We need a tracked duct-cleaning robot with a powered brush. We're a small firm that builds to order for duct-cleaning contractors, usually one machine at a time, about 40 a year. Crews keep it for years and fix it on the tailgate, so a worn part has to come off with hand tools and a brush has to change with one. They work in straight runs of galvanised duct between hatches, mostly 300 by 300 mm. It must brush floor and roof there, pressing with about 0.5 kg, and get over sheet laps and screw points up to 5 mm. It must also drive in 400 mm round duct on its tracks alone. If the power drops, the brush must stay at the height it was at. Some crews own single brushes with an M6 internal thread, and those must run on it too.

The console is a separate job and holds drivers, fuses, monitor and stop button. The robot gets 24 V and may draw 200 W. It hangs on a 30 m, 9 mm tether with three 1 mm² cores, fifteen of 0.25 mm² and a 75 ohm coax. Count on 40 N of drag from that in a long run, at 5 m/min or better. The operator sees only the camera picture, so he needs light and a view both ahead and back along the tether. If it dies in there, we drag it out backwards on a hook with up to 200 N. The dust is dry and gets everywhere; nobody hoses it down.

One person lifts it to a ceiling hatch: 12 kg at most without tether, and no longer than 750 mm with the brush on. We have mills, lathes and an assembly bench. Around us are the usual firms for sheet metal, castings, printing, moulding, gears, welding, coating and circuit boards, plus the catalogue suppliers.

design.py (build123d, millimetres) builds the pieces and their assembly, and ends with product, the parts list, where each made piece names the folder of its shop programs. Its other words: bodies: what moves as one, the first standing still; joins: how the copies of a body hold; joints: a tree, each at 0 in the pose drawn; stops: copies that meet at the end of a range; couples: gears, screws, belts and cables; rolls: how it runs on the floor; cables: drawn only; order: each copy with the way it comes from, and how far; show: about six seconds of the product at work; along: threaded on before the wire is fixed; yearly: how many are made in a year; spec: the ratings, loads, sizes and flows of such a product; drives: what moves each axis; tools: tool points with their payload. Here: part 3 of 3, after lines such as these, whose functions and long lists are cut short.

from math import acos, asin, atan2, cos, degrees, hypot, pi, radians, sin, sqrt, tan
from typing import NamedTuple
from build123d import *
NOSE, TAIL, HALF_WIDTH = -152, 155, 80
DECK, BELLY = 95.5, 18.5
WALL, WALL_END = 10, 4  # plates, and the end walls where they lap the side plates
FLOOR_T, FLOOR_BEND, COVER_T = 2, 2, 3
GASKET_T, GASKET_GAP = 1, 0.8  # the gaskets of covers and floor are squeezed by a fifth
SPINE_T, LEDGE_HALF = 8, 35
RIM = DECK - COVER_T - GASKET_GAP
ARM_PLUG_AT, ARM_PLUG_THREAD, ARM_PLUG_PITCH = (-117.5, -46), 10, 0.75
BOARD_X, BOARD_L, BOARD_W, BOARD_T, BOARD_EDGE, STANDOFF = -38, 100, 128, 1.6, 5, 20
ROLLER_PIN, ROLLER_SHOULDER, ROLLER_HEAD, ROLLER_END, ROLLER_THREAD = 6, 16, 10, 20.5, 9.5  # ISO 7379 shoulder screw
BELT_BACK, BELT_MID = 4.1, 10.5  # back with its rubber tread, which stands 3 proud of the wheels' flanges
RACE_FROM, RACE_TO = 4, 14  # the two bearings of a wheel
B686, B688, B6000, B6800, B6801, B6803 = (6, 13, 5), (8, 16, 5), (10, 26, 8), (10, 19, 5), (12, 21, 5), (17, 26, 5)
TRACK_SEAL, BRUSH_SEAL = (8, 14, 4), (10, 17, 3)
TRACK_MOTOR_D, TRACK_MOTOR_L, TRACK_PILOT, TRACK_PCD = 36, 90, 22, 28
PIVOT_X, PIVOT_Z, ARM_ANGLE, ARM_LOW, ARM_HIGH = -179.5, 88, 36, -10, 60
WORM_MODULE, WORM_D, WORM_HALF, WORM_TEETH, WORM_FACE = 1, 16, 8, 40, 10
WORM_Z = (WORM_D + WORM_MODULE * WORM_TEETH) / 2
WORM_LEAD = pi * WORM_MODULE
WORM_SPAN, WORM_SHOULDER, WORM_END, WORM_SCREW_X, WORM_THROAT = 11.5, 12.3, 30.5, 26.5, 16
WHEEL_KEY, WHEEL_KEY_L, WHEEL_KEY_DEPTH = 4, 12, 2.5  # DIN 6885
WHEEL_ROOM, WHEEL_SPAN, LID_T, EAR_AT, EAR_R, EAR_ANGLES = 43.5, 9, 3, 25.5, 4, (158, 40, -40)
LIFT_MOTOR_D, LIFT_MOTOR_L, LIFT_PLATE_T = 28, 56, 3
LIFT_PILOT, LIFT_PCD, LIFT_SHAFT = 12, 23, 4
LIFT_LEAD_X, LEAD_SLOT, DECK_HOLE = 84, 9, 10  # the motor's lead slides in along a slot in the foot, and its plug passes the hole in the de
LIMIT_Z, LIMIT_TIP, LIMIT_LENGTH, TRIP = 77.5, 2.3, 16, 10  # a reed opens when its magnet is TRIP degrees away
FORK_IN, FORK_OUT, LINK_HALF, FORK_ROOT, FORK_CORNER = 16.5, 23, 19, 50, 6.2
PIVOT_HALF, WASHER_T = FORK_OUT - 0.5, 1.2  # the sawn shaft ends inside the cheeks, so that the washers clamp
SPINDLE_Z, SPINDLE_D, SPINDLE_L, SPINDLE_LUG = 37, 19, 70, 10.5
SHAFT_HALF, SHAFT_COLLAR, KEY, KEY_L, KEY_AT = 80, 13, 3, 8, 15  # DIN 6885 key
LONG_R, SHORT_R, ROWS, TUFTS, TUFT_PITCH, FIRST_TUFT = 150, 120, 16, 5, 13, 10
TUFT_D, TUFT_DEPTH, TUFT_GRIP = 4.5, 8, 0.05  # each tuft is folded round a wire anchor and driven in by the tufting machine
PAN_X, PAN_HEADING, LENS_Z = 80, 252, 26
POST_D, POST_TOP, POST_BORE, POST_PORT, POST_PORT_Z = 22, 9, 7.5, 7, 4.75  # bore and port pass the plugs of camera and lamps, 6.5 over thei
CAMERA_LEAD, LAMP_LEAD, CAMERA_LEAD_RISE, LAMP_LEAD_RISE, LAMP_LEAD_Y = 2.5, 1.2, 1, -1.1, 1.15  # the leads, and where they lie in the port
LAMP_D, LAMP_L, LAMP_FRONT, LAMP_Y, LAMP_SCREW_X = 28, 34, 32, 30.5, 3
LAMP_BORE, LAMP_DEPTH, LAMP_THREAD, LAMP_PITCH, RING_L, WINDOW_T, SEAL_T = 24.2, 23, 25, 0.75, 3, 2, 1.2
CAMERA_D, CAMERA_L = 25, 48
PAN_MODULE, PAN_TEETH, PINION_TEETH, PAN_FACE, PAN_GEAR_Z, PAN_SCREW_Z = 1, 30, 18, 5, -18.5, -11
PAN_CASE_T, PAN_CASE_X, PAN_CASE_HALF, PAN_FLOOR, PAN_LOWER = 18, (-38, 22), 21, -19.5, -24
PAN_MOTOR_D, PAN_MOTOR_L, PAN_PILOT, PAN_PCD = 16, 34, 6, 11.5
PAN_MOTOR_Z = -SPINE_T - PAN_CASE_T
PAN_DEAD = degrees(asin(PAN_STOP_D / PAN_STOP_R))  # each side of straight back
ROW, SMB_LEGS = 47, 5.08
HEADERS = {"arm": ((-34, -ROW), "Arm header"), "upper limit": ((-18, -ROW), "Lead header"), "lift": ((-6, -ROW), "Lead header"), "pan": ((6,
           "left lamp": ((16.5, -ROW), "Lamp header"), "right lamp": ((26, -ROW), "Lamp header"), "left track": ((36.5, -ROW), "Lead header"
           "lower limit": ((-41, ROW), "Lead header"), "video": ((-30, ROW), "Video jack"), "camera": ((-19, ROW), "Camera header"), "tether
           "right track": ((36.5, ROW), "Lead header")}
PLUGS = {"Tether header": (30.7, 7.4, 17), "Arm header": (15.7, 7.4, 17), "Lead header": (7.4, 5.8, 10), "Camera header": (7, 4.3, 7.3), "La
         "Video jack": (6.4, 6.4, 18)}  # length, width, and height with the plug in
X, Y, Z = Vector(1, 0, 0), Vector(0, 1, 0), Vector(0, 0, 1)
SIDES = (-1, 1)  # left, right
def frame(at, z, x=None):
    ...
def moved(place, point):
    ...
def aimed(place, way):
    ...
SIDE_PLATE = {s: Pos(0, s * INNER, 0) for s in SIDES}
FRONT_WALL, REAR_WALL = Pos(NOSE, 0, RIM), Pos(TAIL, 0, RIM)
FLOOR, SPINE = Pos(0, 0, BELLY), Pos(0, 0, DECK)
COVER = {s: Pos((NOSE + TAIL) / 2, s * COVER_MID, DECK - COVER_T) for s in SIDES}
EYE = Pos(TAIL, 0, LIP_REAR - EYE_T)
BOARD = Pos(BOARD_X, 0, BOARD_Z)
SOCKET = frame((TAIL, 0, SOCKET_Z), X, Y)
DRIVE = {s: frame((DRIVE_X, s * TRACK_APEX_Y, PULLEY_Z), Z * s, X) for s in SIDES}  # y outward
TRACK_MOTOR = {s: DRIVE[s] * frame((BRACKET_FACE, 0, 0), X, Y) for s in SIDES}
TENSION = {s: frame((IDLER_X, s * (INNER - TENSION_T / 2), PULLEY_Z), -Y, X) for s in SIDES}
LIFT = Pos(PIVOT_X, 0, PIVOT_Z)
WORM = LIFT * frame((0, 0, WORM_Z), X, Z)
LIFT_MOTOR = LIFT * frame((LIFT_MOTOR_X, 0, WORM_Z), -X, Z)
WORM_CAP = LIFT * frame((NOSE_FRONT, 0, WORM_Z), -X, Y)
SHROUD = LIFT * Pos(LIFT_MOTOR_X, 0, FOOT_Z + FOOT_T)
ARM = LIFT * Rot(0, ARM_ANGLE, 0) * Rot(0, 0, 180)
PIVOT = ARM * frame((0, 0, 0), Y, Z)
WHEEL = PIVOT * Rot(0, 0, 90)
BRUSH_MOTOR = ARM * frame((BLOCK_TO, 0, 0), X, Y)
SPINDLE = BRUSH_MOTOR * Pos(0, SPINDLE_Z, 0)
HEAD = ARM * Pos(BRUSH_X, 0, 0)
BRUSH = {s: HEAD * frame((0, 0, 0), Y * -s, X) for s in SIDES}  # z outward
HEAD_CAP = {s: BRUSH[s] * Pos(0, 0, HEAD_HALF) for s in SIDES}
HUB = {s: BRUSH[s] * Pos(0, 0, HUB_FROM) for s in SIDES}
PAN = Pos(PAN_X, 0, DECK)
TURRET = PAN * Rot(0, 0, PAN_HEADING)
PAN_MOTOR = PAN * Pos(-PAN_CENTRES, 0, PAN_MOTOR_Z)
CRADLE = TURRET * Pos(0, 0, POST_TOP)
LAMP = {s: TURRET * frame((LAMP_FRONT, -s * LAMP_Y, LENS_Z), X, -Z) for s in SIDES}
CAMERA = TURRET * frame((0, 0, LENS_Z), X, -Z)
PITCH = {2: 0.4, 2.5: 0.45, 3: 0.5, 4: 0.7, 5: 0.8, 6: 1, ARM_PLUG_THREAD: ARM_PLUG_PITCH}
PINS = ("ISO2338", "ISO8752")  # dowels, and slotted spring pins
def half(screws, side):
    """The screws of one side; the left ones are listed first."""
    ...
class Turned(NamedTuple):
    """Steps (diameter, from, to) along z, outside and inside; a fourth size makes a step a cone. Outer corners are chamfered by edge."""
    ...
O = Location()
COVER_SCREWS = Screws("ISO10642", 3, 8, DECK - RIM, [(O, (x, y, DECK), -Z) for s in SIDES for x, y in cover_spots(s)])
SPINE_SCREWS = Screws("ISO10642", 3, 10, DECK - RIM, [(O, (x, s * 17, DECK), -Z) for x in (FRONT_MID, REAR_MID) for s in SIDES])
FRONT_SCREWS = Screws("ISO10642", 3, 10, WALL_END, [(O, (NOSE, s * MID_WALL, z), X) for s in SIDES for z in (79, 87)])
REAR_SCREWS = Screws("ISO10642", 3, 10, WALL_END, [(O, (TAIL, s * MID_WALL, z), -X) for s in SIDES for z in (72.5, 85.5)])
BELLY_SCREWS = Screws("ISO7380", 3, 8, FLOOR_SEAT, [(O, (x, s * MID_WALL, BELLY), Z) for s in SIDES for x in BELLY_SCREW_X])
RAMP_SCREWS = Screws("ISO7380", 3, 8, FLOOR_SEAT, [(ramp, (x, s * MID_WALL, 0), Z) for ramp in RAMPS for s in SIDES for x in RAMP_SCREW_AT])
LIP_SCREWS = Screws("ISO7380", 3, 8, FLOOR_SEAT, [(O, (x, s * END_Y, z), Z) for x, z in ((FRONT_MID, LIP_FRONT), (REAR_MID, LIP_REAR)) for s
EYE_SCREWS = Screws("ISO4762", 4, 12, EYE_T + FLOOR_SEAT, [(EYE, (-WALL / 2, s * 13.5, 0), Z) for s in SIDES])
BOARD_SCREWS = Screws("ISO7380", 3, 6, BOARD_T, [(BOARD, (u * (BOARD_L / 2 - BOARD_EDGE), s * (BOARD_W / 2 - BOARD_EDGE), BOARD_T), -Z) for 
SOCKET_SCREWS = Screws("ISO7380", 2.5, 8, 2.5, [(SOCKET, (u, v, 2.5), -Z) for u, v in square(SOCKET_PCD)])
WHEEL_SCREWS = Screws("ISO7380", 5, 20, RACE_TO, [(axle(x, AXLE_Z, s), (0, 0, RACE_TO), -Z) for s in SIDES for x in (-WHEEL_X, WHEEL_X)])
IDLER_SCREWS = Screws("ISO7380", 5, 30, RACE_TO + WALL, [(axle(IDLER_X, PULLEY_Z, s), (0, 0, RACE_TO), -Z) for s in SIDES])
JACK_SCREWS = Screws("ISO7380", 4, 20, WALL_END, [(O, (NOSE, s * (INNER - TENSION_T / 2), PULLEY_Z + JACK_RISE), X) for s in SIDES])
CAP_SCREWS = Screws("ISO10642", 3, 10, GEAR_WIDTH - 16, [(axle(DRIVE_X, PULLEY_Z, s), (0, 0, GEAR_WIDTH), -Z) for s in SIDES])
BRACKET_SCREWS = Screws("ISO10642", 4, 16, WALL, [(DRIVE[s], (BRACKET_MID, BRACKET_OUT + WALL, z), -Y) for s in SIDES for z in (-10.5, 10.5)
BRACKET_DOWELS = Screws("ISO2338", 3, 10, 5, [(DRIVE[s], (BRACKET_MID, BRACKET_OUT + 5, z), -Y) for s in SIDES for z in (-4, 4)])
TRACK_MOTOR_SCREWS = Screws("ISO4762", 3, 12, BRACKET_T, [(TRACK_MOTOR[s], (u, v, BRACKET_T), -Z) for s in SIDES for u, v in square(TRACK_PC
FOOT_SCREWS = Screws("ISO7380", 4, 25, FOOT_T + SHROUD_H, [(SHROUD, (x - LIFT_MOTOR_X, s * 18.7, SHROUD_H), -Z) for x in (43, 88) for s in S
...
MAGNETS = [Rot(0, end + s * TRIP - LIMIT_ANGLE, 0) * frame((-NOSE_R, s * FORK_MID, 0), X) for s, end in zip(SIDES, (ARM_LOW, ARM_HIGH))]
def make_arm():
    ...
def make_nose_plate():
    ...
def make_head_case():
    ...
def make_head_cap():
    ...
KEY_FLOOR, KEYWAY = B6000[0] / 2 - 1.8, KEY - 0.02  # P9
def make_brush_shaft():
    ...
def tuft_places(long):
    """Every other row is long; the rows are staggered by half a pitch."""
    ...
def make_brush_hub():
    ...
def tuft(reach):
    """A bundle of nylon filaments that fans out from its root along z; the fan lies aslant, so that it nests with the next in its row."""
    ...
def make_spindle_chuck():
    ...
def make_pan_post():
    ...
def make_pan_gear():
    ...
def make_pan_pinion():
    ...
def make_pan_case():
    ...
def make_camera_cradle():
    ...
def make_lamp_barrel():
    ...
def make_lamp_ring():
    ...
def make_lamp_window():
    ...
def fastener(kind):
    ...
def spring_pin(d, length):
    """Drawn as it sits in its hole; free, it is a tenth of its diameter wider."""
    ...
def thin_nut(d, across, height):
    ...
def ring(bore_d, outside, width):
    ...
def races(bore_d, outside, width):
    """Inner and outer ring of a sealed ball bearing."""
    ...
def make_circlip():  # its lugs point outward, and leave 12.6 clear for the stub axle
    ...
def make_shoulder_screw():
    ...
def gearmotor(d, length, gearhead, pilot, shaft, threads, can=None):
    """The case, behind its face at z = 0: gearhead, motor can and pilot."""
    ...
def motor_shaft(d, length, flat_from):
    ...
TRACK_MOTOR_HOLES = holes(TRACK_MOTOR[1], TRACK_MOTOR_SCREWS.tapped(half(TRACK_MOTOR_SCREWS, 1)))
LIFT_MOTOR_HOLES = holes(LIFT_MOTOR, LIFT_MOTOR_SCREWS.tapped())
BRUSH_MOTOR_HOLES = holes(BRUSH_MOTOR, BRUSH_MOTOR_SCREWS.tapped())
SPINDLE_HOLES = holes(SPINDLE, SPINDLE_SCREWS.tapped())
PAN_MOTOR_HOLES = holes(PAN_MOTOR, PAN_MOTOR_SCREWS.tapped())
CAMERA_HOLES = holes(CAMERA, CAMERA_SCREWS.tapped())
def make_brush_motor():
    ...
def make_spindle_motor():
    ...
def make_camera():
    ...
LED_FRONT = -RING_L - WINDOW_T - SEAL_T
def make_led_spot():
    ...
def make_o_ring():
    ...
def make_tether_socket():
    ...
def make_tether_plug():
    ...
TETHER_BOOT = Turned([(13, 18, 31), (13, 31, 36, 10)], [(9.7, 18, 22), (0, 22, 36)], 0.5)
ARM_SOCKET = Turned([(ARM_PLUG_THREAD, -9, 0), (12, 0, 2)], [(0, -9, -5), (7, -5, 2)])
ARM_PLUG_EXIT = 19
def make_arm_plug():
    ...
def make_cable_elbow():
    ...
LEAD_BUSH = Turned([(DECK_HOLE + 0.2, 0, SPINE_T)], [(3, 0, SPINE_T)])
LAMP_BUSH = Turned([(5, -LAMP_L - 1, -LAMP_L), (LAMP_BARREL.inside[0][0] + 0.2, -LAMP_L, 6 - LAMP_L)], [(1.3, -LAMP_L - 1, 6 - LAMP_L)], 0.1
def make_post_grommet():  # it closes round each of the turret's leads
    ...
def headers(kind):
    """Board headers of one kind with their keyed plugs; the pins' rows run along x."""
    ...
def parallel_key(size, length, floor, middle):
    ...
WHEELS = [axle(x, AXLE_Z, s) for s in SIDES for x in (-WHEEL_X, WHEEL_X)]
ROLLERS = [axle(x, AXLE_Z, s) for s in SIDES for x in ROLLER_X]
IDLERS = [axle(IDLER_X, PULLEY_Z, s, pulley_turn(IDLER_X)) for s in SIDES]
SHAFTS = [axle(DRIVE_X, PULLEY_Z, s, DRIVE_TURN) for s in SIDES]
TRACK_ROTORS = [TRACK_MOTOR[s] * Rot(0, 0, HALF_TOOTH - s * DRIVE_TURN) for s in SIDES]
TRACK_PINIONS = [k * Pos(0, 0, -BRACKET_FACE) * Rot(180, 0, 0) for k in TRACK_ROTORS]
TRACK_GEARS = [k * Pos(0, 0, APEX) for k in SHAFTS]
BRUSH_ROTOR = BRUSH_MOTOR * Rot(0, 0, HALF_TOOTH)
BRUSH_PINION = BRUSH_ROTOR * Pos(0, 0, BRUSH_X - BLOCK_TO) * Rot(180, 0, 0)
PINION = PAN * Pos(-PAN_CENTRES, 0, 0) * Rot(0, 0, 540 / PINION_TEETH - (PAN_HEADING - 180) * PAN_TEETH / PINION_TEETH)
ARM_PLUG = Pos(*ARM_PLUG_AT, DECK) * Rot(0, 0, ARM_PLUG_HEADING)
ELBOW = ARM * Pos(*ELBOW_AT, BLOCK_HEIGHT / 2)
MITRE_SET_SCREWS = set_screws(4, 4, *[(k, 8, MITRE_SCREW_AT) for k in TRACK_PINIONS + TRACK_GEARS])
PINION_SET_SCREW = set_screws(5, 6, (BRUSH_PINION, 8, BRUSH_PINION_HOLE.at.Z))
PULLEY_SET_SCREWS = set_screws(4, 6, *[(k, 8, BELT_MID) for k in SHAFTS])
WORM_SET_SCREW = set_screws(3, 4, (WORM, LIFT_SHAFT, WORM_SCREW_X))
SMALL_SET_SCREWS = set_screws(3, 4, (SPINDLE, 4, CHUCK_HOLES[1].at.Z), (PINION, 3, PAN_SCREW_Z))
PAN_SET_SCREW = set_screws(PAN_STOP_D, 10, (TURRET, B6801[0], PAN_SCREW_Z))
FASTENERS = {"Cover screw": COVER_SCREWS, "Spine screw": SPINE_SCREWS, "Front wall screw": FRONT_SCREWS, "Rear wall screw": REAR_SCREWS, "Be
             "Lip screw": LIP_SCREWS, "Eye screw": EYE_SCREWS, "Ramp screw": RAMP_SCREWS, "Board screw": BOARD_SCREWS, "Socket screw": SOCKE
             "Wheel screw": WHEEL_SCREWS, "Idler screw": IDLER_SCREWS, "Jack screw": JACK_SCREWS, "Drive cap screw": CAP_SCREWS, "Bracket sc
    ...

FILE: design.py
BEARINGS = {"Wheel": ("688", B688, [k * Pos(0, 0, z) for k in WHEELS + IDLERS for z in (RACE_FROM, RACE_TO - B688[2])]),
            "Outboard": ("688", B688, [k * Pos(0, 0, -WALL) for k in SHAFTS]),
            "Inboard": ("686", B686, [k * Pos(0, 0, INBOARD_RACE - B686[2]) for k in SHAFTS]),
            "Worm": ("6800", B6800, [WORM * Pos(0, 0, z) for z in (WORM_SPAN, -WORM_SPAN - B6800[2])]),
            "Pivot": ("6803", B6803, [PIVOT * Pos(0, 0, z) for z in (WHEEL_SPAN, -WHEEL_SPAN - B6803[2])]),
            "Brush": ("6000", B6000, [HEAD_CAP[s] for s in SIDES]),
            "Pan": ("6801", B6801, [PAN * Pos(0, 0, z) for z in (-SPINE_T, PAN_LOWER)])}


def at_each(places, piece):
    return [k * piece for k in places]


def fasteners(kind):
    if kind.standard in PINS:  # a pin stands on its tip
        pin = turned(Turned([(kind.d, 0, kind.length)])) if kind.standard == "ISO2338" else spring_pin(kind.d, kind.length)
        return at_each([k * Pos(0, 0, -kind.length) for k in kind.places], pin)
    return at_each(kind.places, fastener(kind))


def rings(name, outer):
    _, sizes, places = BEARINGS[name]
    return at_each(places, races(*sizes)[outer])


if __name__ == "__main__":
    assembly = Compound(children=[
        SIDE_PLATE[-1] * make_left_side_plate(),  # Left side plate-1
        SIDE_PLATE[1] * make_right_side_plate(),  # Right side plate-1
        FRONT_WALL * make_front_wall(),  # Front wall-1
        REAR_WALL * make_rear_wall(),  # Rear wall-1
        FLOOR * make_floor_pan(),  # Floor pan-1
        SPINE * make_deck_spine(),  # Deck spine-1
        COVER[-1] * make_left_cover(),  # Left cover-1
        COVER[1] * make_right_cover(),  # Right cover-1
        *at_each([COVER[s] * Pos(0, 0, -GASKET_GAP / 2) * Rot(180 * (s < 0), 0, 0) for s in SIDES], make_cover_gasket()),  # Cover gasket
        EYE * make_tow_eye(),  # Tow eye-1
        FLOOR * make_floor_gasket(),  # Floor gasket-1
        BOARD * make_board(),  # Distribution board-1
        *at_each([Pos(at.X, at.Y, BELLY) for at, _ in BOARD_SCREWS.spots], ring(3, 4.2, STANDOFF)),  # Standoff
        *headers("Tether header"),  # Tether header
        *headers("Arm header"),  # Arm header
        *headers("Lead header"),  # Lead header
        *headers("Camera header"),  # Camera header
        *headers("Lamp header"),  # Lamp header
        *headers("Video jack"),  # Video jack
        SOCKET * make_tether_socket(),  # Tether socket-1
        SOCKET * make_tether_plug(),  # Tether plug-1
        SOCKET * turned(TETHER_BOOT),  # Tether boot-1
        ARM_PLUG * turned(ARM_SOCKET),  # Arm socket-1
        Pos(*ARM_PLUG_AT, DECK - COVER_T) * Rot(180, 0, 0) * thin_nut(ARM_PLUG_THREAD, 16, 5),  # Socket nut-1
        ARM_PLUG * make_arm_plug(),  # Arm plug-1
        *at_each(LIMITS, turned(Turned([(6, -LIMIT_LENGTH, LIMIT_TIP)]))),  # Limit switch
        *at_each([k * Pos(0, 0, -WALL) * Rot(180, 0, 0) for k in LIMITS], thin_nut(6, 10, 3)),  # Switch nut
        *at_each([Pos(0, s * (HALF_WIDTH + BELT_MID), 0) for s in SIDES], make_belt()),  # Track belt
        *at_each(WHEELS, make_road_wheel()),  # Road wheel
        *at_each([k * Pos(0, 0, RACE_FROM - 1) for k in WHEELS], make_circlip()),  # Circlip
        *at_each(WHEELS + IDLERS, make_stub_axle()),  # Stub axle
        *at_each(ROLLERS, make_roller()),  # Roller
        *at_each(ROLLERS, make_shoulder_screw()),  # Shoulder screw
        *at_each(IDLERS, make_idler_pulley()),  # Idler pulley
        *at_each(IDLERS, make_idler_cap()),  # Idler cap
        *at_each(TENSION.values(), make_tension_block()),  # Tension block
        *at_each(SHAFTS, make_drive_pulley()),  # Drive pulley
        *at_each(SHAFTS, make_drive_cap()),  # Drive cap
        *at_each(SHAFTS, make_drive_shaft()),  # Drive shaft
        *at_each([k * Pos(0, 0, -TRACK_SEAL[2]) for k in SHAFTS], ring(*TRACK_SEAL)),  # Track seal
        *at_each(DRIVE.values(), make_motor_bracket()),  # Motor bracket
        *at_each(TRACK_MOTOR.values(), gearmotor(TRACK_MOTOR_D, TRACK_MOTOR_L, 34, TRACK_PILOT, 8, TRACK_MOTOR_HOLES)),  # Track motor
        *at_each(TRACK_ROTORS, motor_shaft(8, 20, 6)),  # Track motor shaft
        *at_each(TRACK_PINIONS + TRACK_GEARS, make_track_mitre()),  # Track mitre gear
        LIFT * make_lift_housing(),  # Lift housing-1
        LIFT * make_lift_lid(),  # Lift lid-1
        WORM_CAP * make_worm_cap(),  # Worm cap-1
        LIFT_MOTOR * make_lift_motor_plate(),  # Lift motor plate-1
        SHROUD * make_motor_shroud(),  # Motor shroud-1
        LIFT_MOTOR * gearmotor(LIFT_MOTOR_D, LIFT_MOTOR_L, 24, LIFT_PILOT, LIFT_SHAFT, LIFT_MOTOR_HOLES, LIFT_MOTOR_D - 0.4),  # Lift motor-1
        LIFT_MOTOR * motor_shaft(LIFT_SHAFT, 14, 4),  # Lift motor shaft-1
        WORM * make_worm(),  # Worm-1
        WHEEL * make_worm_wheel(),  # Worm wheel-1
        PIVOT * make_wheel_hub(),  # Wheel hub-1
        WHEEL * parallel_key(WHEEL_KEY, WHEEL_KEY_L, WHEEL_KEY_FLOOR, WHEEL_KEY_AT),  # Wheel key-1
        PIVOT * make_pivot_shaft(),  # Pivot shaft-1
        *at_each([ARM * frame((0, s * FORK_OUT, 0), Y * s) for s in SIDES], ring(5.3, 15, WASHER_T)),  # Pivot washer
        ARM * make_arm(),  # Arm-1
        *at_each([ARM * k * Pos(0, 0, 0.2) for k in MAGNETS], turned(Turned([(4, 0, 2)], edge=0.15))),  # Magnet
        ELBOW * make_cable_elbow(),  # Cable elbow-1
        SPINE * Pos(PIVOT_X + LIFT_LEAD_X, 0, -SPINE_T) * turned(LEAD_BUSH),  # Lead grommet-1
        TURRET * frame((0, 0, POST_PORT_Z), -X, Z) * make_post_grommet(),  # Post grommet-1
        BRUSH_MOTOR * make_nose_plate(),  # Nose plate-1
        BRUSH_MOTOR * make_brush_motor(),  # Brush motor-1
        BRUSH_ROTOR * motor_shaft(8, 18, 4),  # Brush motor shaft-1
        BRUSH_PINION * make_brush_pinion(),  # Brush pinion-1
        SPINDLE * make_spindle_motor(),  # Spindle motor-1
        SPINDLE * motor_shaft(4, 11, 5),  # Spindle motor shaft-1
        SPINDLE * make_spindle_chuck(),  # Spindle chuck-1
        HEAD * make_head_case(),  # Head case-1
        *at_each(HEAD_CAP.values(), make_head_cap()),  # Head cap
        *at_each([k * Pos(0, 0, B6000[2]) for k in HEAD_CAP.values()], turned(Turned([(BRUSH_SEAL[1], 0.3, BRUSH_SEAL[2] + 0.3)], [(BRUSH_SEAL[0], 0.3, BRUSH_SEAL[2] + 0.3)]))),  # Brush seal
        BRUSH[-1] * make_brush_shaft(),  # Brush shaft-1
        BRUSH[-1] * parallel_key(KEY, KEY_L, KEY_FLOOR, KEY_AT),  # Key-1
        BRUSH[-1] * make_brush_gear(),  # Brush gear-1
        *at_each(HUB.values(), make_brush_hub()),  # Brush hub
        *at_each([HUB[s] * k for s in SIDES for k in tuft_places(1)], tuft(LONG_R)),  # Long tuft
        *at_each([HUB[s] * k for s in SIDES for k in tuft_places(0)], tuft(SHORT_R)),  # Short tuft
        TURRET * make_pan_post(),  # Pan post-1
        TURRET * make_pan_gear(),  # Pan gear-1
        PINION * make_pan_pinion(),  # Pan pinion-1
        PAN * make_pan_case(),  # Pan case-1
        PAN_MOTOR * gearmotor(PAN_MOTOR_D, PAN_MOTOR_L, 14, PAN_PILOT, 3, PAN_MOTOR_HOLES),  # Pan motor-1
        PINION * Pos(0, 0, PAN_MOTOR_Z) * motor_shaft(3, 17, 10),  # Pan motor shaft-1
        CRADLE * make_camera_cradle(),  # Camera cradle-1
        CAMERA * make_camera(),  # Camera-1
        *at_each(LAMP.values(), make_lamp_barrel()),  # Lamp barrel
        *at_each(LAMP.values(), turned(LAMP_BUSH)),  # Lamp grommet
        *at_each(LAMP.values(), make_led_spot()),  # LED spot
        *at_each([k * Pos(0, 0, LED_FRONT + SEAL_T / 2) for k in LAMP.values()], make_o_ring()),  # Lamp O-ring
        *at_each([k * Pos(0, 0, -RING_L - WINDOW_T) for k in LAMP.values()], make_lamp_window()),  # Lamp window
        *at_each(LAMP.values(), make_lamp_ring()),  # Lamp ring
        *rings("Wheel", outer=False),  # Wheel inner ring
        *rings("Wheel", outer=True),  # Wheel outer ring
        *rings("Outboard", outer=False),  # Outboard inner ring
        *rings("Outboard", outer=True),  # Outboard outer ring
        *rings("Inboard", outer=False),  # Inboard inner ring
        *rings("Inboard", outer=True),  # Inboard outer ring
        *rings("Worm", outer=False),  # Worm inner ring
        *rings("Worm", outer=True),  # Worm outer ring
        *rings("Pivot", outer=False),  # Pivot inner ring
        *rings("Pivot", outer=True),  # Pivot outer ring
        *rings("Brush", outer=False),  # Brush inner ring
        *rings("Brush", outer=True),  # Brush outer ring
        *rings("Pan", outer=False),  # Pan inner ring
        *rings("Pan", outer=True),  # Pan outer ring
        *fasteners(COVER_SCREWS),  # Cover screw
        *fasteners(SPINE_SCREWS),  # Spine screw
        *fasteners(FRONT_SCREWS),  # Front wall screw
        *fasteners(REAR_SCREWS),  # Rear wall screw
        *fasteners(BELLY_SCREWS),  # Belly screw
        *fasteners(LIP_SCREWS),  # Lip screw
        *fasteners(EYE_SCREWS),  # Eye screw
        *fasteners(RAMP_SCREWS),  # Ramp screw
        *fasteners(BOARD_SCREWS),  # Board screw
        *fasteners(SOCKET_SCREWS),  # Socket screw
        *fasteners(WHEEL_SCREWS),  # Wheel screw
        *fasteners(IDLER_SCREWS),  # Idler screw
        *fasteners(JACK_SCREWS),  # Jack screw
        *fasteners(CAP_SCREWS),  # Drive cap screw
        *fasteners(BRACKET_SCREWS),  # Bracket screw
        *fasteners(BRACKET_DOWELS),  # Bracket dowel
        *fasteners(TRACK_MOTOR_SCREWS),  # Track motor screw
        *fasteners(FOOT_SCREWS),  # Foot screw
        *fasteners(LID_SCREWS),  # Lid screw
        *fasteners(WORM_CAP_SCREWS),  # Worm cap screw
        *fasteners(LIFT_PLATE_SCREWS),  # Lift plate screw
        *fasteners(LIFT_MOTOR_SCREWS),  # Lift motor screw
        *fasteners(GREASE_PLUG),  # Grease plug
        *fasteners(PIVOT_SCREWS),  # Pivot screw
        *fasteners(BRUSH_MOTOR_SCREWS),  # Brush motor screw
        *fasteners(SPINDLE_SCREWS),  # Spindle screw
        *fasteners(HEAD_SCREWS),  # Head screw
        *fasteners(HEAD_DOWELS),  # Head dowel
        *fasteners(HEAD_CAP_SCREWS),  # Head cap screw
        *fasteners(NOSE_SCREWS),  # Nose screw
        *fasteners(HUB_PINS),  # Hub pin
        *fasteners(HUB_SCREWS),  # Hub screw
        *fasteners(PAN_CASE_SCREWS),  # Pan case screw
        *fasteners(PAN_DOWELS),  # Pan dowel
        *fasteners(PAN_MOTOR_SCREWS),  # Pan motor screw
        *fasteners(CRADLE_SCREWS),  # Cradle screw
        *fasteners(LAMP_SCREWS),  # Lamp screw
        *fasteners(CAMERA_SCREWS),  # Camera screw
        *fasteners(MITRE_SET_SCREWS),  # Mitre set screw
        *fasteners(PINION_SET_SCREW),  # Pinion set screw
        *fasteners(PULLEY_SET_SCREWS),  # Pulley set screw
        *fasteners(WORM_SET_SCREW),  # Worm set screw
        *fasteners(SMALL_SET_SCREWS),  # Hub set screw
        *fasteners(PAN_SET_SCREW),  # Pan set screw
        *fasteners(PAN_STOP),  # Pan stop pin
    ])

# ---------------------------------------------------------------- product

BLACK, GREY, BRIGHT = "#2b2b32 anodised", "#a9abae anodised", "aluminium"
AL, STAINLESS = "aluminium 6061-T6", "stainless steel 303"


def made(material, finish, *names, **more):
    return {n: {"folder": n.lower().replace(" ", "_"), "material": material, "finish": finish, **more} for n in names}


def thread(male, d, start, end, pitch=None):
    return {"male": male, "d": d, "pitch": pitch or PITCH[d], "from": list(start), "to": list(end)}


def threads(bores):
    return [thread(False, b.d, b.at, b.at + b.way * b.depth) for b in bores]


def unit(name, case, shaft, grams, bores, finish="steel"):
    """A gearmotor: its case and its output shaft."""
    return {case: {"bought": name, "finish": finish, "material": "steel", "grams": grams[0], "threads": threads(bores)}, shaft: {"bought": name, "finish": "steel", "material": "steel", "grams": grams[1]}}


def each(name, count, first=1):
    return [f"{name}-{k}" for k in range(first, first + count)]


def all_of(name, side=None):
    """The copies of a fastener, or those of one side."""
    names = each(name, len(FASTENERS[name].spots))
    return names if side is None else names[half(FASTENERS[name], side)]


BRIGHT_SCREWS = ("Idler screw", "Pivot screw", "Socket screw", "Eye screw", "Foot screw", "Hub screw", "Hub pin")
PIECES = {
    # The frame is steel from the side plates back, and all that is ahead or aloft is aluminium: the tracks need the weight for grip, and against the arm's overhang
    **made("mild steel S235", "#2b2b32 paint", "Left side plate", "Right side plate", "Rear wall"),
    **made(AL, BLACK, "Front wall", "Deck spine", "Lift housing", "Lift lid", "Worm cap", "Lift motor plate", "Motor shroud",
           "Arm", "Nose plate", "Head case", "Head cap", "Pan post", "Camera cradle"),
    **made(AL, BRIGHT, "Road wheel", "Pan case"),
    **made(AL, GREY, "Drive pulley", "Idler pulley", "Drive cap", "Idler cap"),
    **made(AL, BLACK, "Lamp barrel", threads=[thread(False, LAMP_THREAD, (0, 0, 0), (0, 0, -RING_L - 1.5), LAMP_PITCH)]),
    **made(AL, BLACK, "Lamp ring", inside=BRIGHT, threads=[thread(True, LAMP_THREAD, (0, 0, -1), (0, 0, -RING_L), LAMP_PITCH)]),
    **made("aluminium 5052-H32", BLACK, "Left cover", "Right cover"),
    **made("stainless steel 304", "black paint", "Floor pan"),
    **made("stainless steel 304", "stainless steel", "Tow eye"),
    **made(STAINLESS, "stainless steel", "Stub axle", "Drive shaft", "Pivot shaft", "Spindle chuck"),
    **made("mild steel S235", "zinc steel", "Tension block", "Motor bracket"),
    **made("alloy steel 42CrMo4", "steel", "Worm"),
    **made("alloy steel 42CrMo4", "blackened steel", "Brush shaft"),
    **made("free-cutting steel 11SMnPb30", "blackened steel", "Wheel hub"),
    **made("brass C360", "brass", "Pan gear", "Pan pinion"),
    **made("acetal (POM)", "#f4f2ea plastic", "Roller"),
    **made("PA6", "#f4f2ea plastic", "Brush hub"),
    **made("rubber EPDM", "black rubber", "Cover gasket", "Floor gasket"),
    **made("acrylic", "clear", "Lamp window"),
    **made("FR4", "green plastic", "Distribution board"),
    **unit("planetary gear motor 36 mm, 24 V 20 W, 50:1, 70 rpm, 1.3 N m", "Track motor", "Track motor shaft", (390, 9), TRACK_MOTOR_HOLES),
    **unit("sealed planetary gear motor 28 mm, 24 V 8 W, 51:1, 60 rpm, 0.4 N m", "Lift motor", "Lift motor shaft", (150, 1.8), LIFT_MOTOR_HOLES, "black paint"),
    # 0.115 N m at 8000 rpm x 20 x 0.85. Its 28 W of loss warm the arm by 40 K at most, and the winding by 20 more; the console cuts out at 110 C
    **unit("brushless planetary gear motor 42 mm with thermistor, 24 V 95 W, 20:1, 400 rpm, 1.95 N m", "Brush motor", "Brush motor shaft", (470, 9), BRUSH_MOTOR_HOLES),
    # 0.011 N m at 10400 rpm x 26 x 0.8: all that a can of this size gives
    **unit("sealed planetary gear motor 19 mm, 24 V 12 W, 26:1, 400 rpm, 0.23 N m", "Spindle motor", "Spindle motor shaft", (95, 1.6), SPINDLE_HOLES, "chrome"),
    **unit("gear motor 16 mm, 12 V 1 W, 360:1, 17 rpm, 0.17 N m", "Pan motor", "Pan motor shaft", (25, 1.2), PAN_MOTOR_HOLES),
    "Track mitre gear": {"bought": "hardened mitre gear, module 1, 20 teeth, bore 8, mounting distance 20", "material": "steel", "finish": "blackened steel", "grams": 13, "threads": threads([TRACK_MITRE_HOLE])},
    "Brush pinion": {"bought": "hardened mitre gear, module 1.5, 20 teeth, bore 8, hub faced to mounting distance 25.5", "material": "steel", "finish": "blackened steel", "grams": 40, "threads": threads([BRUSH_PINION_HOLE])},
    "Brush gear": {"bought": "hardened mitre gear, module 1.5, 20 teeth, bore 10 with keyway, hub faced to mounting distance 20", "material": "steel", "finish": "blackened steel", "grams": 26},
    "Worm wheel": {"bought": "throated worm wheel, module 1, 40 teeth, for a 16 mm single-start worm, 6.8 N m, bore 20 with keyway", "material": "phosphor bronze", "finish": "bronze", "grams": 88},
    "Wheel key": {"bought": "parallel key DIN 6885 A 4x4x12", "material": "steel", "finish": "steel", "grams": 1.4},
    "Key": {"bought": "parallel key DIN 6885 A 3x3x8", "material": "steel", "finish": "steel", "grams": 0.5},
    "Track belt": {"bought": f"timing belt L050, {len(BELT_TEETH)} teeth, joined endless, with rubber tread", "material": "rubber", "finish": "black rubber", "grams": 65},
    "Circlip": {"bought": "inverted circlip JV 16x1", "material": "spring steel", "finish": "blackened steel", "grams": 0.5, "flexible": True},
    "Shoulder screw": {"bought": "shoulder screw 6x16 M5 (ISO 7379)", "material": "steel", "finish": "blackened steel", "grams": 7, "threads": [thread(True, 5, (0, 0, 0), (0, 0, -ROLLER_THREAD))]},

    "Track seal": {"bought": "lip seal 8x14x4 NBR", "material": "rubber NBR", "finish": "black rubber", "grams": 1},
    "Brush seal": {"bought": "lip seal 10x17x3 NBR", "material": "rubber NBR", "finish": "black rubber", "grams": 1},
    "Pivot washer": {"bought": "large washer ISO 7093, 5.3x15x1.2", "material": "stainless steel", "finish": "stainless steel", "grams": 1.5},
    "Standoff": {"bought": f"STANDOFF M3x{STANDOFF}"},
    "Switch nut": {"bought": "ISO4035 M6"},
    "Socket nut": {"bought": f"ISO4035 M{ARM_PLUG_THREAD}x{ARM_PLUG_PITCH}"},
    "Magnet": {"bought": "MAGNET 4x2"},
    "Lamp O-ring": {"bought": "ORING 21x1.5"},
    "Long tuft": {"bought": "folded bristle tuft with wire anchor, nylon filament 0.6, 140 long", "material": "PA6", "finish": "#f6f2e6 plastic", "grams": 1.5},
    "Short tuft": {"bought": "folded bristle tuft with wire anchor, nylon filament 0.6, 110 long", "material": "PA6", "finish": "#efe9d9 plastic", "grams": 1.2},
    "Camera": {"bought": "sealed bullet camera 25 mm, 12 V 1.5 W, composite video", "material": "aluminium", "finish": "black paint", "grams": 45, "threads": threads(CAMERA_HOLES)},
    "LED spot": {"bought": "LED reflector spot 24 mm, 12 V 2 W", "material": "aluminium", "finish": "chrome", "grams": 10},
    "Limit switch": {"bought": "reed switch M6, normally closed, 1 A", "material": "PBT", "finish": "black plastic", "grams": 3, "threads": [thread(True, 6, (0, 0, LIMIT_TIP), (0, 0, -LIMIT_LENGTH))]},
    "Tether socket": {"bought": "flanged circular socket, 18 pins and an insulated 75 ohm coax contact, 5 A", "material": "brass", "finish": "nickel", "grams": 25},
    "Tether plug": {"bought": "circular plug, 18 pins and an insulated 75 ohm coax contact, 5 A", "material": "brass", "finish": "nickel", "grams": 20},
    "Tether boot": {"bought": "strain relief boot for 9 mm cable", "material": "rubber", "finish": "black rubber", "grams": 3},
    "Arm socket": {"bought": "push-pull socket M10, 7 pins, 5 A", "material": "brass", "finish": "chrome", "grams": 6, "threads": [thread(True, ARM_PLUG_THREAD, (0, 0, 0), (0, 0, -9))]},
    "Arm plug": {"bought": "push-pull elbow plug, 7 pins, 5 A", "material": "brass", "finish": "chrome", "grams": 12},
    "Cable elbow": {"bought": "right-angle strain relief grommet for a 6 mm hole", "material": "TPE", "finish": "black rubber", "grams": 1},
    "Lead grommet": {"bought": "slit sleeve grommet 3 x 10 x 8", "material": "rubber", "finish": "black rubber", "grams": 0.5},
    "Post grommet": {"bought": "slit three-hole grommet 7 x 7, holes 2.5, 1.2 and 1.2", "material": "rubber", "finish": "black rubber", "grams": 0.1},
    "Lamp grommet": {"bought": "sleeve grommet 1.3 x 3 x 6", "material": "rubber", "finish": "black rubber", "grams": 0.1},
    "Tether header": {"bought": "Micro-Fit 3.0 header with plug, 18 pins, 5 A", "material": "PA6", "finish": "black plastic", "grams": 6},
    "Arm header": {"bought": "Micro-Fit 3.0 header with plug, 8 pins, 5 A", "material": "PA6", "finish": "black plastic", "grams": 2.6},
    "Camera header": {"bought": "JST GH header with plug, 3 pins, 1 A", "material": "PA6", "finish": "white plastic", "grams": 0.2},
    "Lamp header": {"bought": "JST GH header with plug, 2 pins, 1 A", "material": "PA6", "finish": "white plastic", "grams": 0.2},
    "Video jack": {"bought": "SMB coax jack with plug, 75 ohm", "material": "brass", "finish": "brass", "grams": 4},
    "Lead header": {"bought": "JST XH header with plug, 2 pins, 3 A", "material": "PA6", "finish": "white plastic", "grams": 0.5},
    **{f"{name} {which} ring": {"bought": f"BEARING {size}"} for name, (size, _, _) in BEARINGS.items() for which in ("inner", "outer")},
    **{name: {"bought": kind.name, "finish": "stainless steel" if name in BRIGHT_SCREWS else "blackened steel"} for name, kind in FASTENERS.items() if kind.standard != "ISO8752"},
    "Pan stop pin": {"bought": f"slotted spring pin {PAN_STOP.d}x{PAN_STOP.length} (ISO 8752)", "material": "spring steel", "finish": "steel", "grams": 0.35},
}

SIDE_NAME = {-1: "left", 1: "right"}
NUMBER = {-1: 1, 1: 2}  # of a side's copy
LONG_TUFTS, SHORT_TUFTS = (each(name, ROWS * TUFTS) for name in ("Long tuft", "Short tuft"))
bodies, joints, couples, joins = {"hull": []}, [], [], []


def bearing(name, *numbers):
    return [f"{name} {which} ring-{k}" for k in numbers for which in ("inner", "outer")]


def hinge(name, on, place, axis, copies, **more):
    bodies[name] = copies
    joints.append({"name": name, "type": "hinge", "on": on, "moves": name, "at": list(place.position), "axis": list(axis), **more})


def fixed(first, others, how):
    joins.extend([other, first, how] for other in others)


# Tracks: positive is ahead
for s in SIDES:
    side, n = SIDE_NAME[s], NUMBER[s]
    track, plate, pulley_copy = f"{side} track", f"{side.title()} side plate-1", f"Drive pulley-{n}"
    on_belt = lambda name, copy, **more: couples.append({"follows": name, "drive": track, "between": [copy, pulley_copy], "belt": f"Track belt-{n}", **more})
    hinge(track, "hull", SHAFTS[n - 1], -Y, [pulley_copy, f"Track mitre gear-{n + 2}", f"Mitre set screw-{n + 2}",
                                            *[f"{k}-{n}" for k in ("Drive shaft", "Drive cap", "Drive cap screw", "Pulley set screw", "Outboard inner ring", "Inboard inner ring")]])
    hinge(f"{side} motor", "hull", TRACK_MOTOR[s], X, [f"{k}-{n}" for k in ("Track motor shaft", "Track mitre gear", "Mitre set screw")])
    couples.append({"follows": f"{side} motor", "drive": track, "ratio": -s, "between": [f"Track mitre gear-{n}", f"Track mitre gear-{n + 2}"]})
    fixed(f"Drive shaft-{n}", [f"Outboard inner ring-{n}", f"Inboard inner ring-{n}"], "press")
    fixed(plate, [f"Outboard outer ring-{n}", f"Track seal-{n}"], "press")  # the ring is only pushed in by hand, and lies between the plate's shoulder and the shaft's collar
    fixed(f"Motor bracket-{n}", [f"Inboard outer ring-{n}", *all_of("Bracket dowel", s)], "press")
    for k, end in zip((2 * n - 1, 2 * n), ("front", "rear")):
        outer = each("Wheel outer ring", 2, 2 * k - 1)
        hinge(f"{side} {end} wheel", "hull", WHEELS[k - 1], -Y, [f"Road wheel-{k}", f"Circlip-{k}", *outer])
        on_belt(f"{side} {end} wheel", f"Road wheel-{k}")
        fixed(f"Road wheel-{k}", outer, "press")
        fixed(f"Road wheel-{k}", [f"Circlip-{k}"], "snap")
    outer = each("Wheel outer ring", 2, 2 * n + 7)
    hinge(f"{side} idler", "hull", IDLERS[n - 1], -Y, [f"Idler pulley-{n}", f"Idler cap-{n}", *outer])
    on_belt(f"{side} idler", f"Idler pulley-{n}")
    fixed(f"Idler pulley-{n}", [*outer, f"Idler cap-{n}"], "press")
    for k, end in zip(range(3 * n - 2, 3 * n + 1), ("front", "middle", "rear")):
        hinge(f"{side} {end} roller", "hull", ROLLERS[k - 1], -Y, [f"Roller-{k}"])
        on_belt(f"{side} {end} roller", f"Roller-{k}", crossed=end != "middle")

# Arm, brushes and turret
PAN_RANGE = [round(PAN_DEAD - PAN_HEADING, 1), round(360 - PAN_DEAD - PAN_HEADING, 1)]
hinge("lift", "hull", LIFT, Y, ["Arm-1", "Worm wheel-1", "Wheel hub-1", "Wheel key-1", "Pivot shaft-1", "Cable elbow-1", "Nose plate-1", "Brush motor-1", "Spindle motor-1", "Head case-1",
                                *[c for k in ("Pivot washer", "Magnet", "Pivot inner ring", "Head cap", "Brush seal", "Brush outer ring") for c in each(k, 2)],
                                *[c for k in ("Pivot screw", "Brush motor screw", "Spindle screw", "Nose screw", "Head screw", "Head dowel", "Head cap screw") for c in all_of(k)]],
      range=[ARM_LOW - ARM_ANGLE, ARM_HIGH - ARM_ANGLE])
hinge("worm", "hull", WORM, X, ["Worm-1", "Lift motor shaft-1", "Worm set screw-1", *each("Worm inner ring", 2)])
hinge("brush", "lift", HEAD, -Y, ["Brush shaft-1", "Key-1", "Brush gear-1", *each("Brush inner ring", 2), *each("Brush hub", 2), *all_of("Hub pin"), *all_of("Hub screw"), *LONG_TUFTS, *SHORT_TUFTS])
hinge("brush motor", "lift", BRUSH_MOTOR, aimed(ARM, X), ["Brush motor shaft-1", "Brush pinion-1", "Pinion set screw-1"])
hinge("spindle", "lift", SPINDLE, aimed(ARM, X), ["Spindle motor shaft-1", "Spindle chuck-1", "Hub set screw-1"])
hinge("pan", "hull", PAN, Z, ["Pan post-1", "Post grommet-1", "Pan gear-1", "Pan set screw-1", "Camera cradle-1", "Camera-1", *[c for k in ("Cradle screw", "Lamp screw", "Camera screw") for c in all_of(k)],
                              *[c for k in ("Pan inner ring", "Lamp barrel", "Lamp grommet", "LED spot", "Lamp O-ring", "Lamp window", "Lamp ring") for c in each(k, 2)]], range=PAN_RANGE)
hinge("pan motor", "hull", PAN_MOTOR, Z, ["Pan motor shaft-1", "Pan pinion-1", "Hub set screw-2"])
couples += [{"follows": "worm", "drive": "lift", "ratio": -WORM_TEETH, "between": ["Worm-1", "Worm wheel-1"]},
            {"follows": "brush motor", "drive": "brush", "ratio": 1, "between": ["Brush pinion-1", "Brush gear-1"]},
            {"follows": "pan motor", "drive": "pan", "ratio": -PAN_TEETH / PINION_TEETH, "between": ["Pan pinion-1", "Pan gear-1"]}]

STANDOFFS = each("Standoff", len(BOARD_SCREWS.spots))
fixed("Floor pan-1", STANDOFFS, "press")  # self-clinching: the sheet flows into a groove under each head
fixed("Arm socket-1", ["Arm plug-1"], "press")  # held by its push-pull latch
fixed("Tether socket-1", ["Tether plug-1"], "press")  # held by its threaded coupling ring
for host, parts in {"Worm-1": each("Worm inner ring", 2), "Wheel hub-1": [*each("Pivot inner ring", 2), "Wheel key-1", "Worm wheel-1"], "Brush shaft-1": [*each("Brush inner ring", 2), "Key-1"],
                    "Lift housing-1": [*each("Worm outer ring", 2), "Pivot outer ring-2"], "Lift lid-1": ["Pivot outer ring-1"], "Pan post-1": [*each("Pan inner ring", 2), "Post grommet-1"],
                    "Deck spine-1": ["Pan outer ring-1", "Lead grommet-1", "Pan stop pin-1"], "Pan case-1": ["Pan outer ring-2", *all_of("Pan dowel")], "Arm-1": ["Cable elbow-1", *all_of("Head dowel")],
                    "Tether plug-1": ["Tether boot-1"]}.items():
    fixed(host, parts, "press")
PER_HUB = ROWS * TUFTS // 2
for n in (1, 2):
    fixed(f"Lamp barrel-{n}", [f"Lamp grommet-{n}"], "press")
    fixed(f"Head cap-{n}", [f"Brush outer ring-{n}", f"Brush seal-{n}"], "press")
    fixed(f"Brush hub-{n}", [c for k in ("Long tuft", "Short tuft") for c in each(k, PER_HUB, (n - 1) * PER_HUB + 1)], "press")  # staple-set: the ends of each anchor, not drawn, cut 0.5 into the hole's wall
fixed("Arm-1", each("Magnet", 2), "glue")
HEADER_COPIES = [c for kind in PLUGS for c in each(kind, sum(which == kind for _, which in HEADERS.values()))]
fixed("Distribution board-1", HEADER_COPIES, "solder")  # only the headers are soldered: their plugs, drawn as one with them, latch in through the open deck


# Order of assembly
def put(copies, way=None, travel=40, **more):
    return {"put": [copies] if isinstance(copies, str) else copies, **({"from": list(way), "travel": travel} if way is not None else {}), **more}


def screw(name, which=slice(None)):
    kind = FASTENERS[name]
    return put(all_of(name)[which], -kind.spots[which][0][1], kind.length + 3)


def one(k):
    return slice(k - 1, k)


def group(name, *steps):
    return {"group": name, "steps": list(steps)}


def track_steps(s):
    side, n, out = SIDE_NAME[s], NUMBER[s], Y * s
    wheels = (2 * n - 1, 2 * n)
    return [
        group(f"{side} shaft", put(f"Drive shaft-{n}"), put(f"Track mitre gear-{n + 2}", -out), screw("Mitre set screw", one(n + 2)), put(bearing("Outboard", n), out)),
        group(f"{side} motor", put([f"Track motor-{n}", f"Track motor shaft-{n}"]), put(f"Track mitre gear-{n}", X), screw("Mitre set screw", one(n))),
        group(f"{side} drive", put(f"Motor bracket-{n}"), put(bearing("Inboard", n), out, 8), screw("Bracket dowel", half(BRACKET_DOWELS, s)), put(f"@{side} motor", -X),
              screw("Track motor screw", half(TRACK_MOTOR_SCREWS, s)), put(f"@{side} shaft", out, 50)),
        *[group(f"wheel {k}", put(f"Road wheel-{k}"), put(f"Wheel screw-{k}", -out), put(bearing("Wheel", 2 * k), -out), put(bearing("Wheel", 2 * k - 1), -out),
                put(f"Circlip-{k}", -out), put(f"Stub axle-{k}", -out)) for k in wheels],
        group(f"{side} idler", put(f"Idler pulley-{n}"), put(bearing("Wheel", 2 * n + 7), out), put(bearing("Wheel", 2 * n + 8), out), put(f"Stub axle-{n + 4}", -out),
              put(f"Idler screw-{n}", out), put(f"Idler cap-{n}", out)),
        group(f"{side} side", put(f"{side.title()} side plate-1"), put(f"@{side} drive", -out), screw("Bracket screw", half(BRACKET_SCREWS, s)),
              put(f"Track seal-{n}", out), put(f"Drive pulley-{n}", out), screw("Pulley set screw", one(n)), put(f"Drive cap-{n}", out), screw("Drive cap screw", one(n)),
              *[put(f"@wheel {k}", out) for k in wheels], put(each("Roller", 3, 3 * n - 2), out), put(each("Shoulder screw", 3, 3 * n - 2), out),
              put(f"Tension block-{n}", -out), put(f"@{side} idler", out))]


def brush_steps(s):
    n = NUMBER[s]
    return group(f"{SIDE_NAME[s]} brush", put(f"Brush hub-{n}"),
                 *[put(each(name, count, (n - 1) * PER_HUB + k + 1), aimed(HUB[s] * tuft_places(long)[k], Z), TUFT_DEPTH + 2)
                   for long, name in enumerate(("Short tuft", "Long tuft")) for row in range(0, PER_HUB, TUFTS)
                   for k, count in ((row, TUFTS - 1), (row + TUFTS - 1, 1))])  # a leaning tuft goes in along its own hole


AHEAD, ABOVE, SIGHT = aimed(ARM, X), aimed(ARM, Z), aimed(TURRET, X)
ORDER = [
    *track_steps(-1), *track_steps(1),
    group("board", put("Distribution board-1"), put(HEADER_COPIES, Z)),
    group("floor", put("Floor pan-1"), put(STANDOFFS, -Z), put("Floor gasket-1", Z, 70), put("@board", Z), screw("Board screw")),
    put("@floor"), put("@left side", Z, 90), put("@right side", Z, 90), screw("Belly screw"),
    screw("Ramp screw", half(RAMP_SCREWS, -1)), screw("Ramp screw", half(RAMP_SCREWS, 1)),
    put("Front wall-1", -X), screw("Front wall screw"), screw("Jack screw"),
    *[step for n in (1, 2) for step in (group(f"limit {n}", put(f"Limit switch-{n}"), put(f"Switch nut-{n}", -X)), put(f"@limit {n}", X, 20))],  # from inside, with their plugs on
    group("rear wall", put("Rear wall-1"), put("Tether socket-1", X), screw("Socket screw")),  # on the bench, its crimped contacts pass the hole, click into their plug and are tested
    put("@rear wall", X), screw("Rear wall screw"), screw("Lip screw"), put("Tow eye-1", -Z), screw("Eye screw"),
    group("pan drive", put("Pan case-1"), put(bearing("Pan", 2), Z), screw("Pan dowel"), put(["Pan motor-1", "Pan motor shaft-1"], -Z), screw("Pan motor screw"),
          put("Pan pinion-1", Z), screw("Hub set screw", one(2))),
    *[group(f"lamp {n}", put(f"Lamp barrel-{n}"), put(f"Lamp grommet-{n}", -SIGHT), *[put(f"{k}-{n}", SIGHT) for k in ("LED spot", "Lamp O-ring", "Lamp window", "Lamp ring")]) for n in (1, 2)],
    group("camera head", put("Camera cradle-1"), put("Camera-1", Z), screw("Camera screw"), put("@lamp 1", Z), put("@lamp 2", Z), screw("Lamp screw")),
    group("spine", put("Deck spine-1"), screw("Pan stop pin"), put(bearing("Pan", 1), -Z), put("Pan post-1", Z), put("Pan gear-1", -Z), screw("Pan set screw"),
          put("@pan drive", -Z), screw("Pan case screw"), put("Post grommet-1", -SIGHT), put("@camera head", Z), screw("Cradle screw")),  # the turret's leads go down the post here
    put("@spine", Z, 80), screw("Spine screw"), put("Lead grommet-1", Z),
    group("worm wheel", put("Wheel hub-1"), put("Wheel key-1", aimed(WHEEL, X)), put("Worm wheel-1", aimed(WHEEL, Z))),
    group("lift motor", put(["Lift motor-1", "Lift motor shaft-1"]), put("Lift motor plate-1", -X), screw("Lift motor screw")),
    group("lift lid", put("Lift lid-1"), put(bearing("Pivot", 1), Y)),
    group("lift", put("Lift housing-1"), put(bearing("Worm", 1), -X, 45), put(bearing("Pivot", 2), -Y), put("@worm wheel", -Y), put("@lift lid", -Y), screw("Lid screw"),
          put("Worm-1", -X, 55, lead=WORM_LEAD, at=list(WORM.position)), put(bearing("Worm", 2), -X), put("Worm cap-1", -X), screw("Worm cap screw"),
          put("@lift motor", X, 70), screw("Lift plate screw"), screw("Worm set screw"), screw("Grease plug")),
    put("@lift", Z, 70), put("Motor shroud-1", X, 70), screw("Foot screw"),
    group("motors", put("Nose plate-1"), put(["Brush motor-1", "Brush motor shaft-1"], -AHEAD), screw("Brush motor screw"), put("Brush pinion-1", AHEAD), screw("Pinion set screw"),
          put(["Spindle motor-1", "Spindle motor shaft-1"], -AHEAD), screw("Spindle screw"), put("Spindle chuck-1", AHEAD), screw("Hub set screw", one(1))),
    group("brush shaft", put("Brush shaft-1"), put("Key-1", AHEAD), put("Brush gear-1", -Y, 80)),
    *[group(f"{SIDE_NAME[s]} cap", put(f"Head cap-{NUMBER[s]}"), put(bearing("Brush", NUMBER[s]), Y * -s), put(f"Brush seal-{NUMBER[s]}", Y * s)) for s in SIDES],
    group("arm", put("Arm-1"), *[put(f"Magnet-{k + 1}", aimed(ARM * m, -Z), 10) for k, m in enumerate(MAGNETS)], screw("Head dowel"), put("@motors", AHEAD, 90), screw("Nose screw"), put("Cable elbow-1", ABOVE),
          put("Head case-1", AHEAD), screw("Head screw"), put("@brush shaft", -Y, 110),
          *[step for s in SIDES for step in (put(f"@{SIDE_NAME[s]} cap", Y * s, 70), screw("Head cap screw", half(HEAD_CAP_SCREWS, s)))]),
    put("@arm", AHEAD, 80), put("Pivot shaft-1", -Y, 55), *[step for s in SIDES for step in (put(f"Pivot washer-{NUMBER[-s]}", Y * s), screw("Pivot screw", one(NUMBER[-s])))],
    group("left cover", put("Left cover-1"), put("Arm socket-1", Z), put("Socket nut-1", -Z)),
    # All leads are plugged in now; then the covers slide in under the turret
    *[put(what, path=[[0, 0, 6], [0, s * 100, 0]]) for s, cover in zip(SIDES, ("@left cover", "Right cover-1")) for what in (f"Cover gasket-{NUMBER[s]}", cover)],
    screw("Cover screw"), put("Arm plug-1", Z),
    put(each("Track belt", 2), in_place="wound"),  # endless: eased over the flanges from the side with the idler slack, then jacked tight
    *[step for s in SIDES for step in (brush_steps(s), screw("Hub pin", one(NUMBER[s])), put(f"@{SIDE_NAME[s]} brush", Y * s, 60), screw("Hub screw", one(NUMBER[s])))],
    put("Tether plug-1", X), put("Tether boot-1", X),
]

# Rails, all from the console, which holds the drivers and the fuses (its stop button opens the motor rails; lamps and camera stay on).
# The 30 m tether has 3 x 1 mm2 for the brush, 15 x 0.25 mm2, a 75 ohm coax and a screen on the plug's shell. The drivers run from 30 V, for the 5 V that it drops.
# A contact of the brush's phases carries 3.7 A rms, and 5.7 A for the two seconds that the console allows at the limit.
# The console caps the sum of all rails at 200 W and takes the excess off the tracks.
#   brush motor    24 V, 4.5 A, 7 A limit          sensorless 3-phase  tether pins 10, 11, 12    lead "arm", deck plug, arm cable; its thermistor on pins 4/13
#   spindle motor  24 V, 0.65 A, 1.4 A limit       PWM bridge          pins 5/14                 lead "arm", deck plug, spindle lead
#   track motors   24 V, 1.2 A rated, 2 A limit    a PWM bridge each   pins 8/17, 9/18           leads "left track", "right track"
#   lift motor     24 V, 0.4 A, 0.55 A limit       PWM bridge          pins 6/15                 lead "lift", in series with both limit switches, each bridged by a 33 V suppressor diode, for the way back and for the motor's kick
#   pan motor      12 V, 0.1 A, 0.15 A limit       PWM bridge          pins 7/16                 lead "pan"
#   lamps          12 V, 0.35 A                    linear dimmer       pins 3/2                  leads "left lamp", "right lamp"
#   camera         12 V, 0.13 A                    U1 on the board, from a floating 24 V on pins 1/2   lead "camera"
#   video          1 V, 75 ohm                     lead "camera", lead "video" and the tether's coax, whose screen meets no motor's return
def on(body, place, at, way):
    return [body, list(moved(place, at)), list(aimed(place, Vector(way).normalized()))]


def hull(at, way):
    return on("hull", O, at, way)


def plug(name):
    at, kind = HEADERS[name]
    return on("hull", BOARD, (*at, BOARD_T + PLUGS[kind][2]), -Z)


def cable(d, *through, finish="black rubber"):
    return {"d": d, "finish": finish, "through": list(through)}


def down_the_post(y, rise, bend, name, lane):
    """From the post's port to the board."""
    return [*[on("pan", TURRET, (x, y, POST_PORT_Z + rise), X) for x in (-POST_D / 2 - 1, rise - bend)], *[on("pan", TURRET, (rise, y, z), -Z) for z in (POST_PORT_Z + rise - bend, PAN_LOWER - 1)],
            hull((PAN_X - 18, lane, 51 + 5 * rise), (-1, lane / 60, 0)), hull((14, lane, 58), -X), plug(name)]


CABLES = [
    cable(9, on("hull", SOCKET, (0, 0, TETHER_BOOT.outside[-1][2]), Z), hull((267, 0, 68), (1, 0, -0.27)), hull((430, 0, 4.5), X)),
    cable(7, on("hull", SOCKET, (1.5, 0, -WALL - 2), -Z), hull((100, 17, 60), -X), hull((50, 17, 60), -X), hull((-11, 33, 79.5), (-0.8, 0.6, 0.05)), plug("tether"), finish="grey plastic"),
    cable(2.5, on("hull", SOCKET, (-4.5, 0, -WALL - 2), -Z), hull((104, 11, 55), (-1, 0.3, -0.2)), hull((56, 17, 53), -X), hull((-10, 12, 54), -X), hull((-46, 16, 56), (-1, 0.3, 0.3)), hull((-63, 37, 71), (-0.45, 0.9, 0)), plug("video")),
    *[cable(3.5, on("hull", TRACK_MOTOR[s], (0, 0, -TRACK_MOTOR_L), -Z), hull((-1.5, s * ROW, 59.5), -Z), plug(f"{SIDE_NAME[s]} track"), finish="red plastic") for s in SIDES],
    cable(3, on("hull", LIFT, (LIFT_LEAD_X, 0, WORM_Z - LIFT_MOTOR_D / 2 + 0.2), -Z), hull((PIVOT_X + LIFT_LEAD_X, 0, RIM - 8), -Z), hull((-68, -24, 66), (0.7, -0.7, 0)), plug("lift"), finish="red plastic"),
    *[cable(2.5, on("hull", k, (0, 0, -LIMIT_LENGTH), -Z), plug(name)) for k, name in zip(LIMITS, ("upper limit", "lower limit"))],
    cable(5, on("hull", ARM_PLUG, (0, 0, -9), -Z), hull((-101.5, -ROW, 70.5), X), hull((-88, -ROW, 73), X), plug("arm"), finish="grey plastic"),
    # The arm's two leads, 124 and 134 long from the plug, hang in a bight close beside the fork, between the brushes, and take it up as the arm sinks
    cable(4, on("hull", ARM_PLUG, (7, 0, ARM_PLUG_EXIT + 1.2), X), on("hull", LIFT, (31, -26.5, 16), (-0.8, 0, -0.6)), on("hull", LIFT, (10, -26.5, 5.5), -X),
          on("hull", LIFT, (-7, -26.5, 22), (-0.3, 0, 1)), on("lift", ELBOW, (-8, 0, 3.4), X), on("lift", ELBOW, (0, 0, -2), -Z), on("lift", ELBOW, (0, 0, -12.7), -Z)),
    cable(2.5, on("hull", ARM_PLUG, (7, 0, ARM_PLUG_EXIT - 2.2), X), on("hull", LIFT, (31, -30, 13.5), (-0.85, 0, -0.5)), on("hull", LIFT, (10, -30, 5.5), -X),
          on("hull", LIFT, (-3, -28.5, 22), (-0.1, 0.25, 1)), on("hull", LIFT, (-7, -17, 45), (-0.2, 0.7, 0.7)), on("lift", SPINDLE, (0, 0, -SPINDLE_L), Z)),
    cable(2, on("hull", PAN_MOTOR, (0, 0, -PAN_MOTOR_L), -Z), hull((48, -7, 25), (-0.7, -0.7, 0)), hull((22, -24, 44), (-0.6, -0.1, 0.7)), hull((-14, -32, 64), (-1, -0.5, 0)), plug("pan"), finish="red plastic"),
    cable(CAMERA_LEAD, on("pan", CAMERA, (0, 0, -CAMERA_L), -Z), on("pan", TURRET, (-CAMERA_L - 23, 0, 15), -Z), on("pan", TURRET, (-CAMERA_L + 4, 0, 4), X), *down_the_post(0, CAMERA_LEAD_RISE, 7.5, "camera", -12)),
    *[cable(LAMP_LEAD, on("pan", LAMP[s], (0, 0, -LAMP_L - 1), -Z), on("pan", TURRET, (-15, -s * 25, 12), (-0.5, s * 0.5, -0.7)), on("pan", TURRET, (-21, -s * 9, 3.5), Y * s),
            *down_the_post(-s * LAMP_LEAD_Y, LAMP_LEAD_RISE, 4, f"{SIDE_NAME[s]} lamp", -18 - 1.5 * s)) for s in SIDES],
]


def working(seconds, tracks, brushes, **more):
    return {"move": {"left track": tracks, "right track": tracks, "brush": brushes, "spindle": brushes, **more}, "seconds": seconds, "steady": True}


SHOW = [{"light": True, "seconds": 0.3}, working(1.3, 360, 630, pan=-75, lift=11), working(1.5, 900, 1440, lift=ARM_HIGH - ARM_ANGLE), working(3.9, 0, 3600, pan=90, lift=-11)]

product = {
    "name": "Tracked duct-cleaning robot with twin brushes",
    "yearly": 40,
    "pieces": PIECES,
    "bodies": bodies,
    "joints": joints,
    "stops": [{"joint": "pan", "at": end, "between": ["Pan set screw-1", "Pan stop pin-1"]} for end in PAN_RANGE],
    "couples": couples,
    "joins": joins,
    "rolls": {"along": [-1, 0, 0], "wheels": [[f"{SIDE_NAME[s]} {end} wheel", f"Road wheel-{2 * NUMBER[s] - (end == 'front')}"] for s in SIDES for end in ("front", "rear")], "driven_by": "left rear wheel"},  # it runs on the two belts under these wheels, and steers by driving them apart
    "drives": [*[{"joint": f"{SIDE_NAME[s]} track", "by": [f"Track motor-{NUMBER[s]}", f"Track motor shaft-{NUMBER[s]}"], "rated": 1.2, "peak": 2, "speed": 420} for s in SIDES],
               {"joint": "lift", "by": ["Lift motor-1", "Lift motor shaft-1"], "rated": 5, "peak": 8, "speed": 9},
               {"joint": "brush", "by": ["Brush motor-1", "Brush motor shaft-1"], "rated": 1.9, "peak": 3, "speed": 2400},
               {"joint": "spindle", "by": ["Spindle motor-1", "Spindle motor shaft-1"], "rated": 0.23, "peak": 0.5, "speed": 2400},
               {"joint": "pan", "by": ["Pan motor-1", "Pan motor shaft-1"], "rated": 0.25, "peak": 0.4, "speed": 60}],
    "tools": [{"on": "Brush shaft-1", "at": list(HEAD.position), "payload_kg": 0.5}],  # it carries nothing: this is the brushes' push on the duct's roof
    "cables": CABLES,
    "order": ORDER,
    "show": SHOW,
    "spec": {"grams": 9000, "volts": 24, "watts": 200},
}
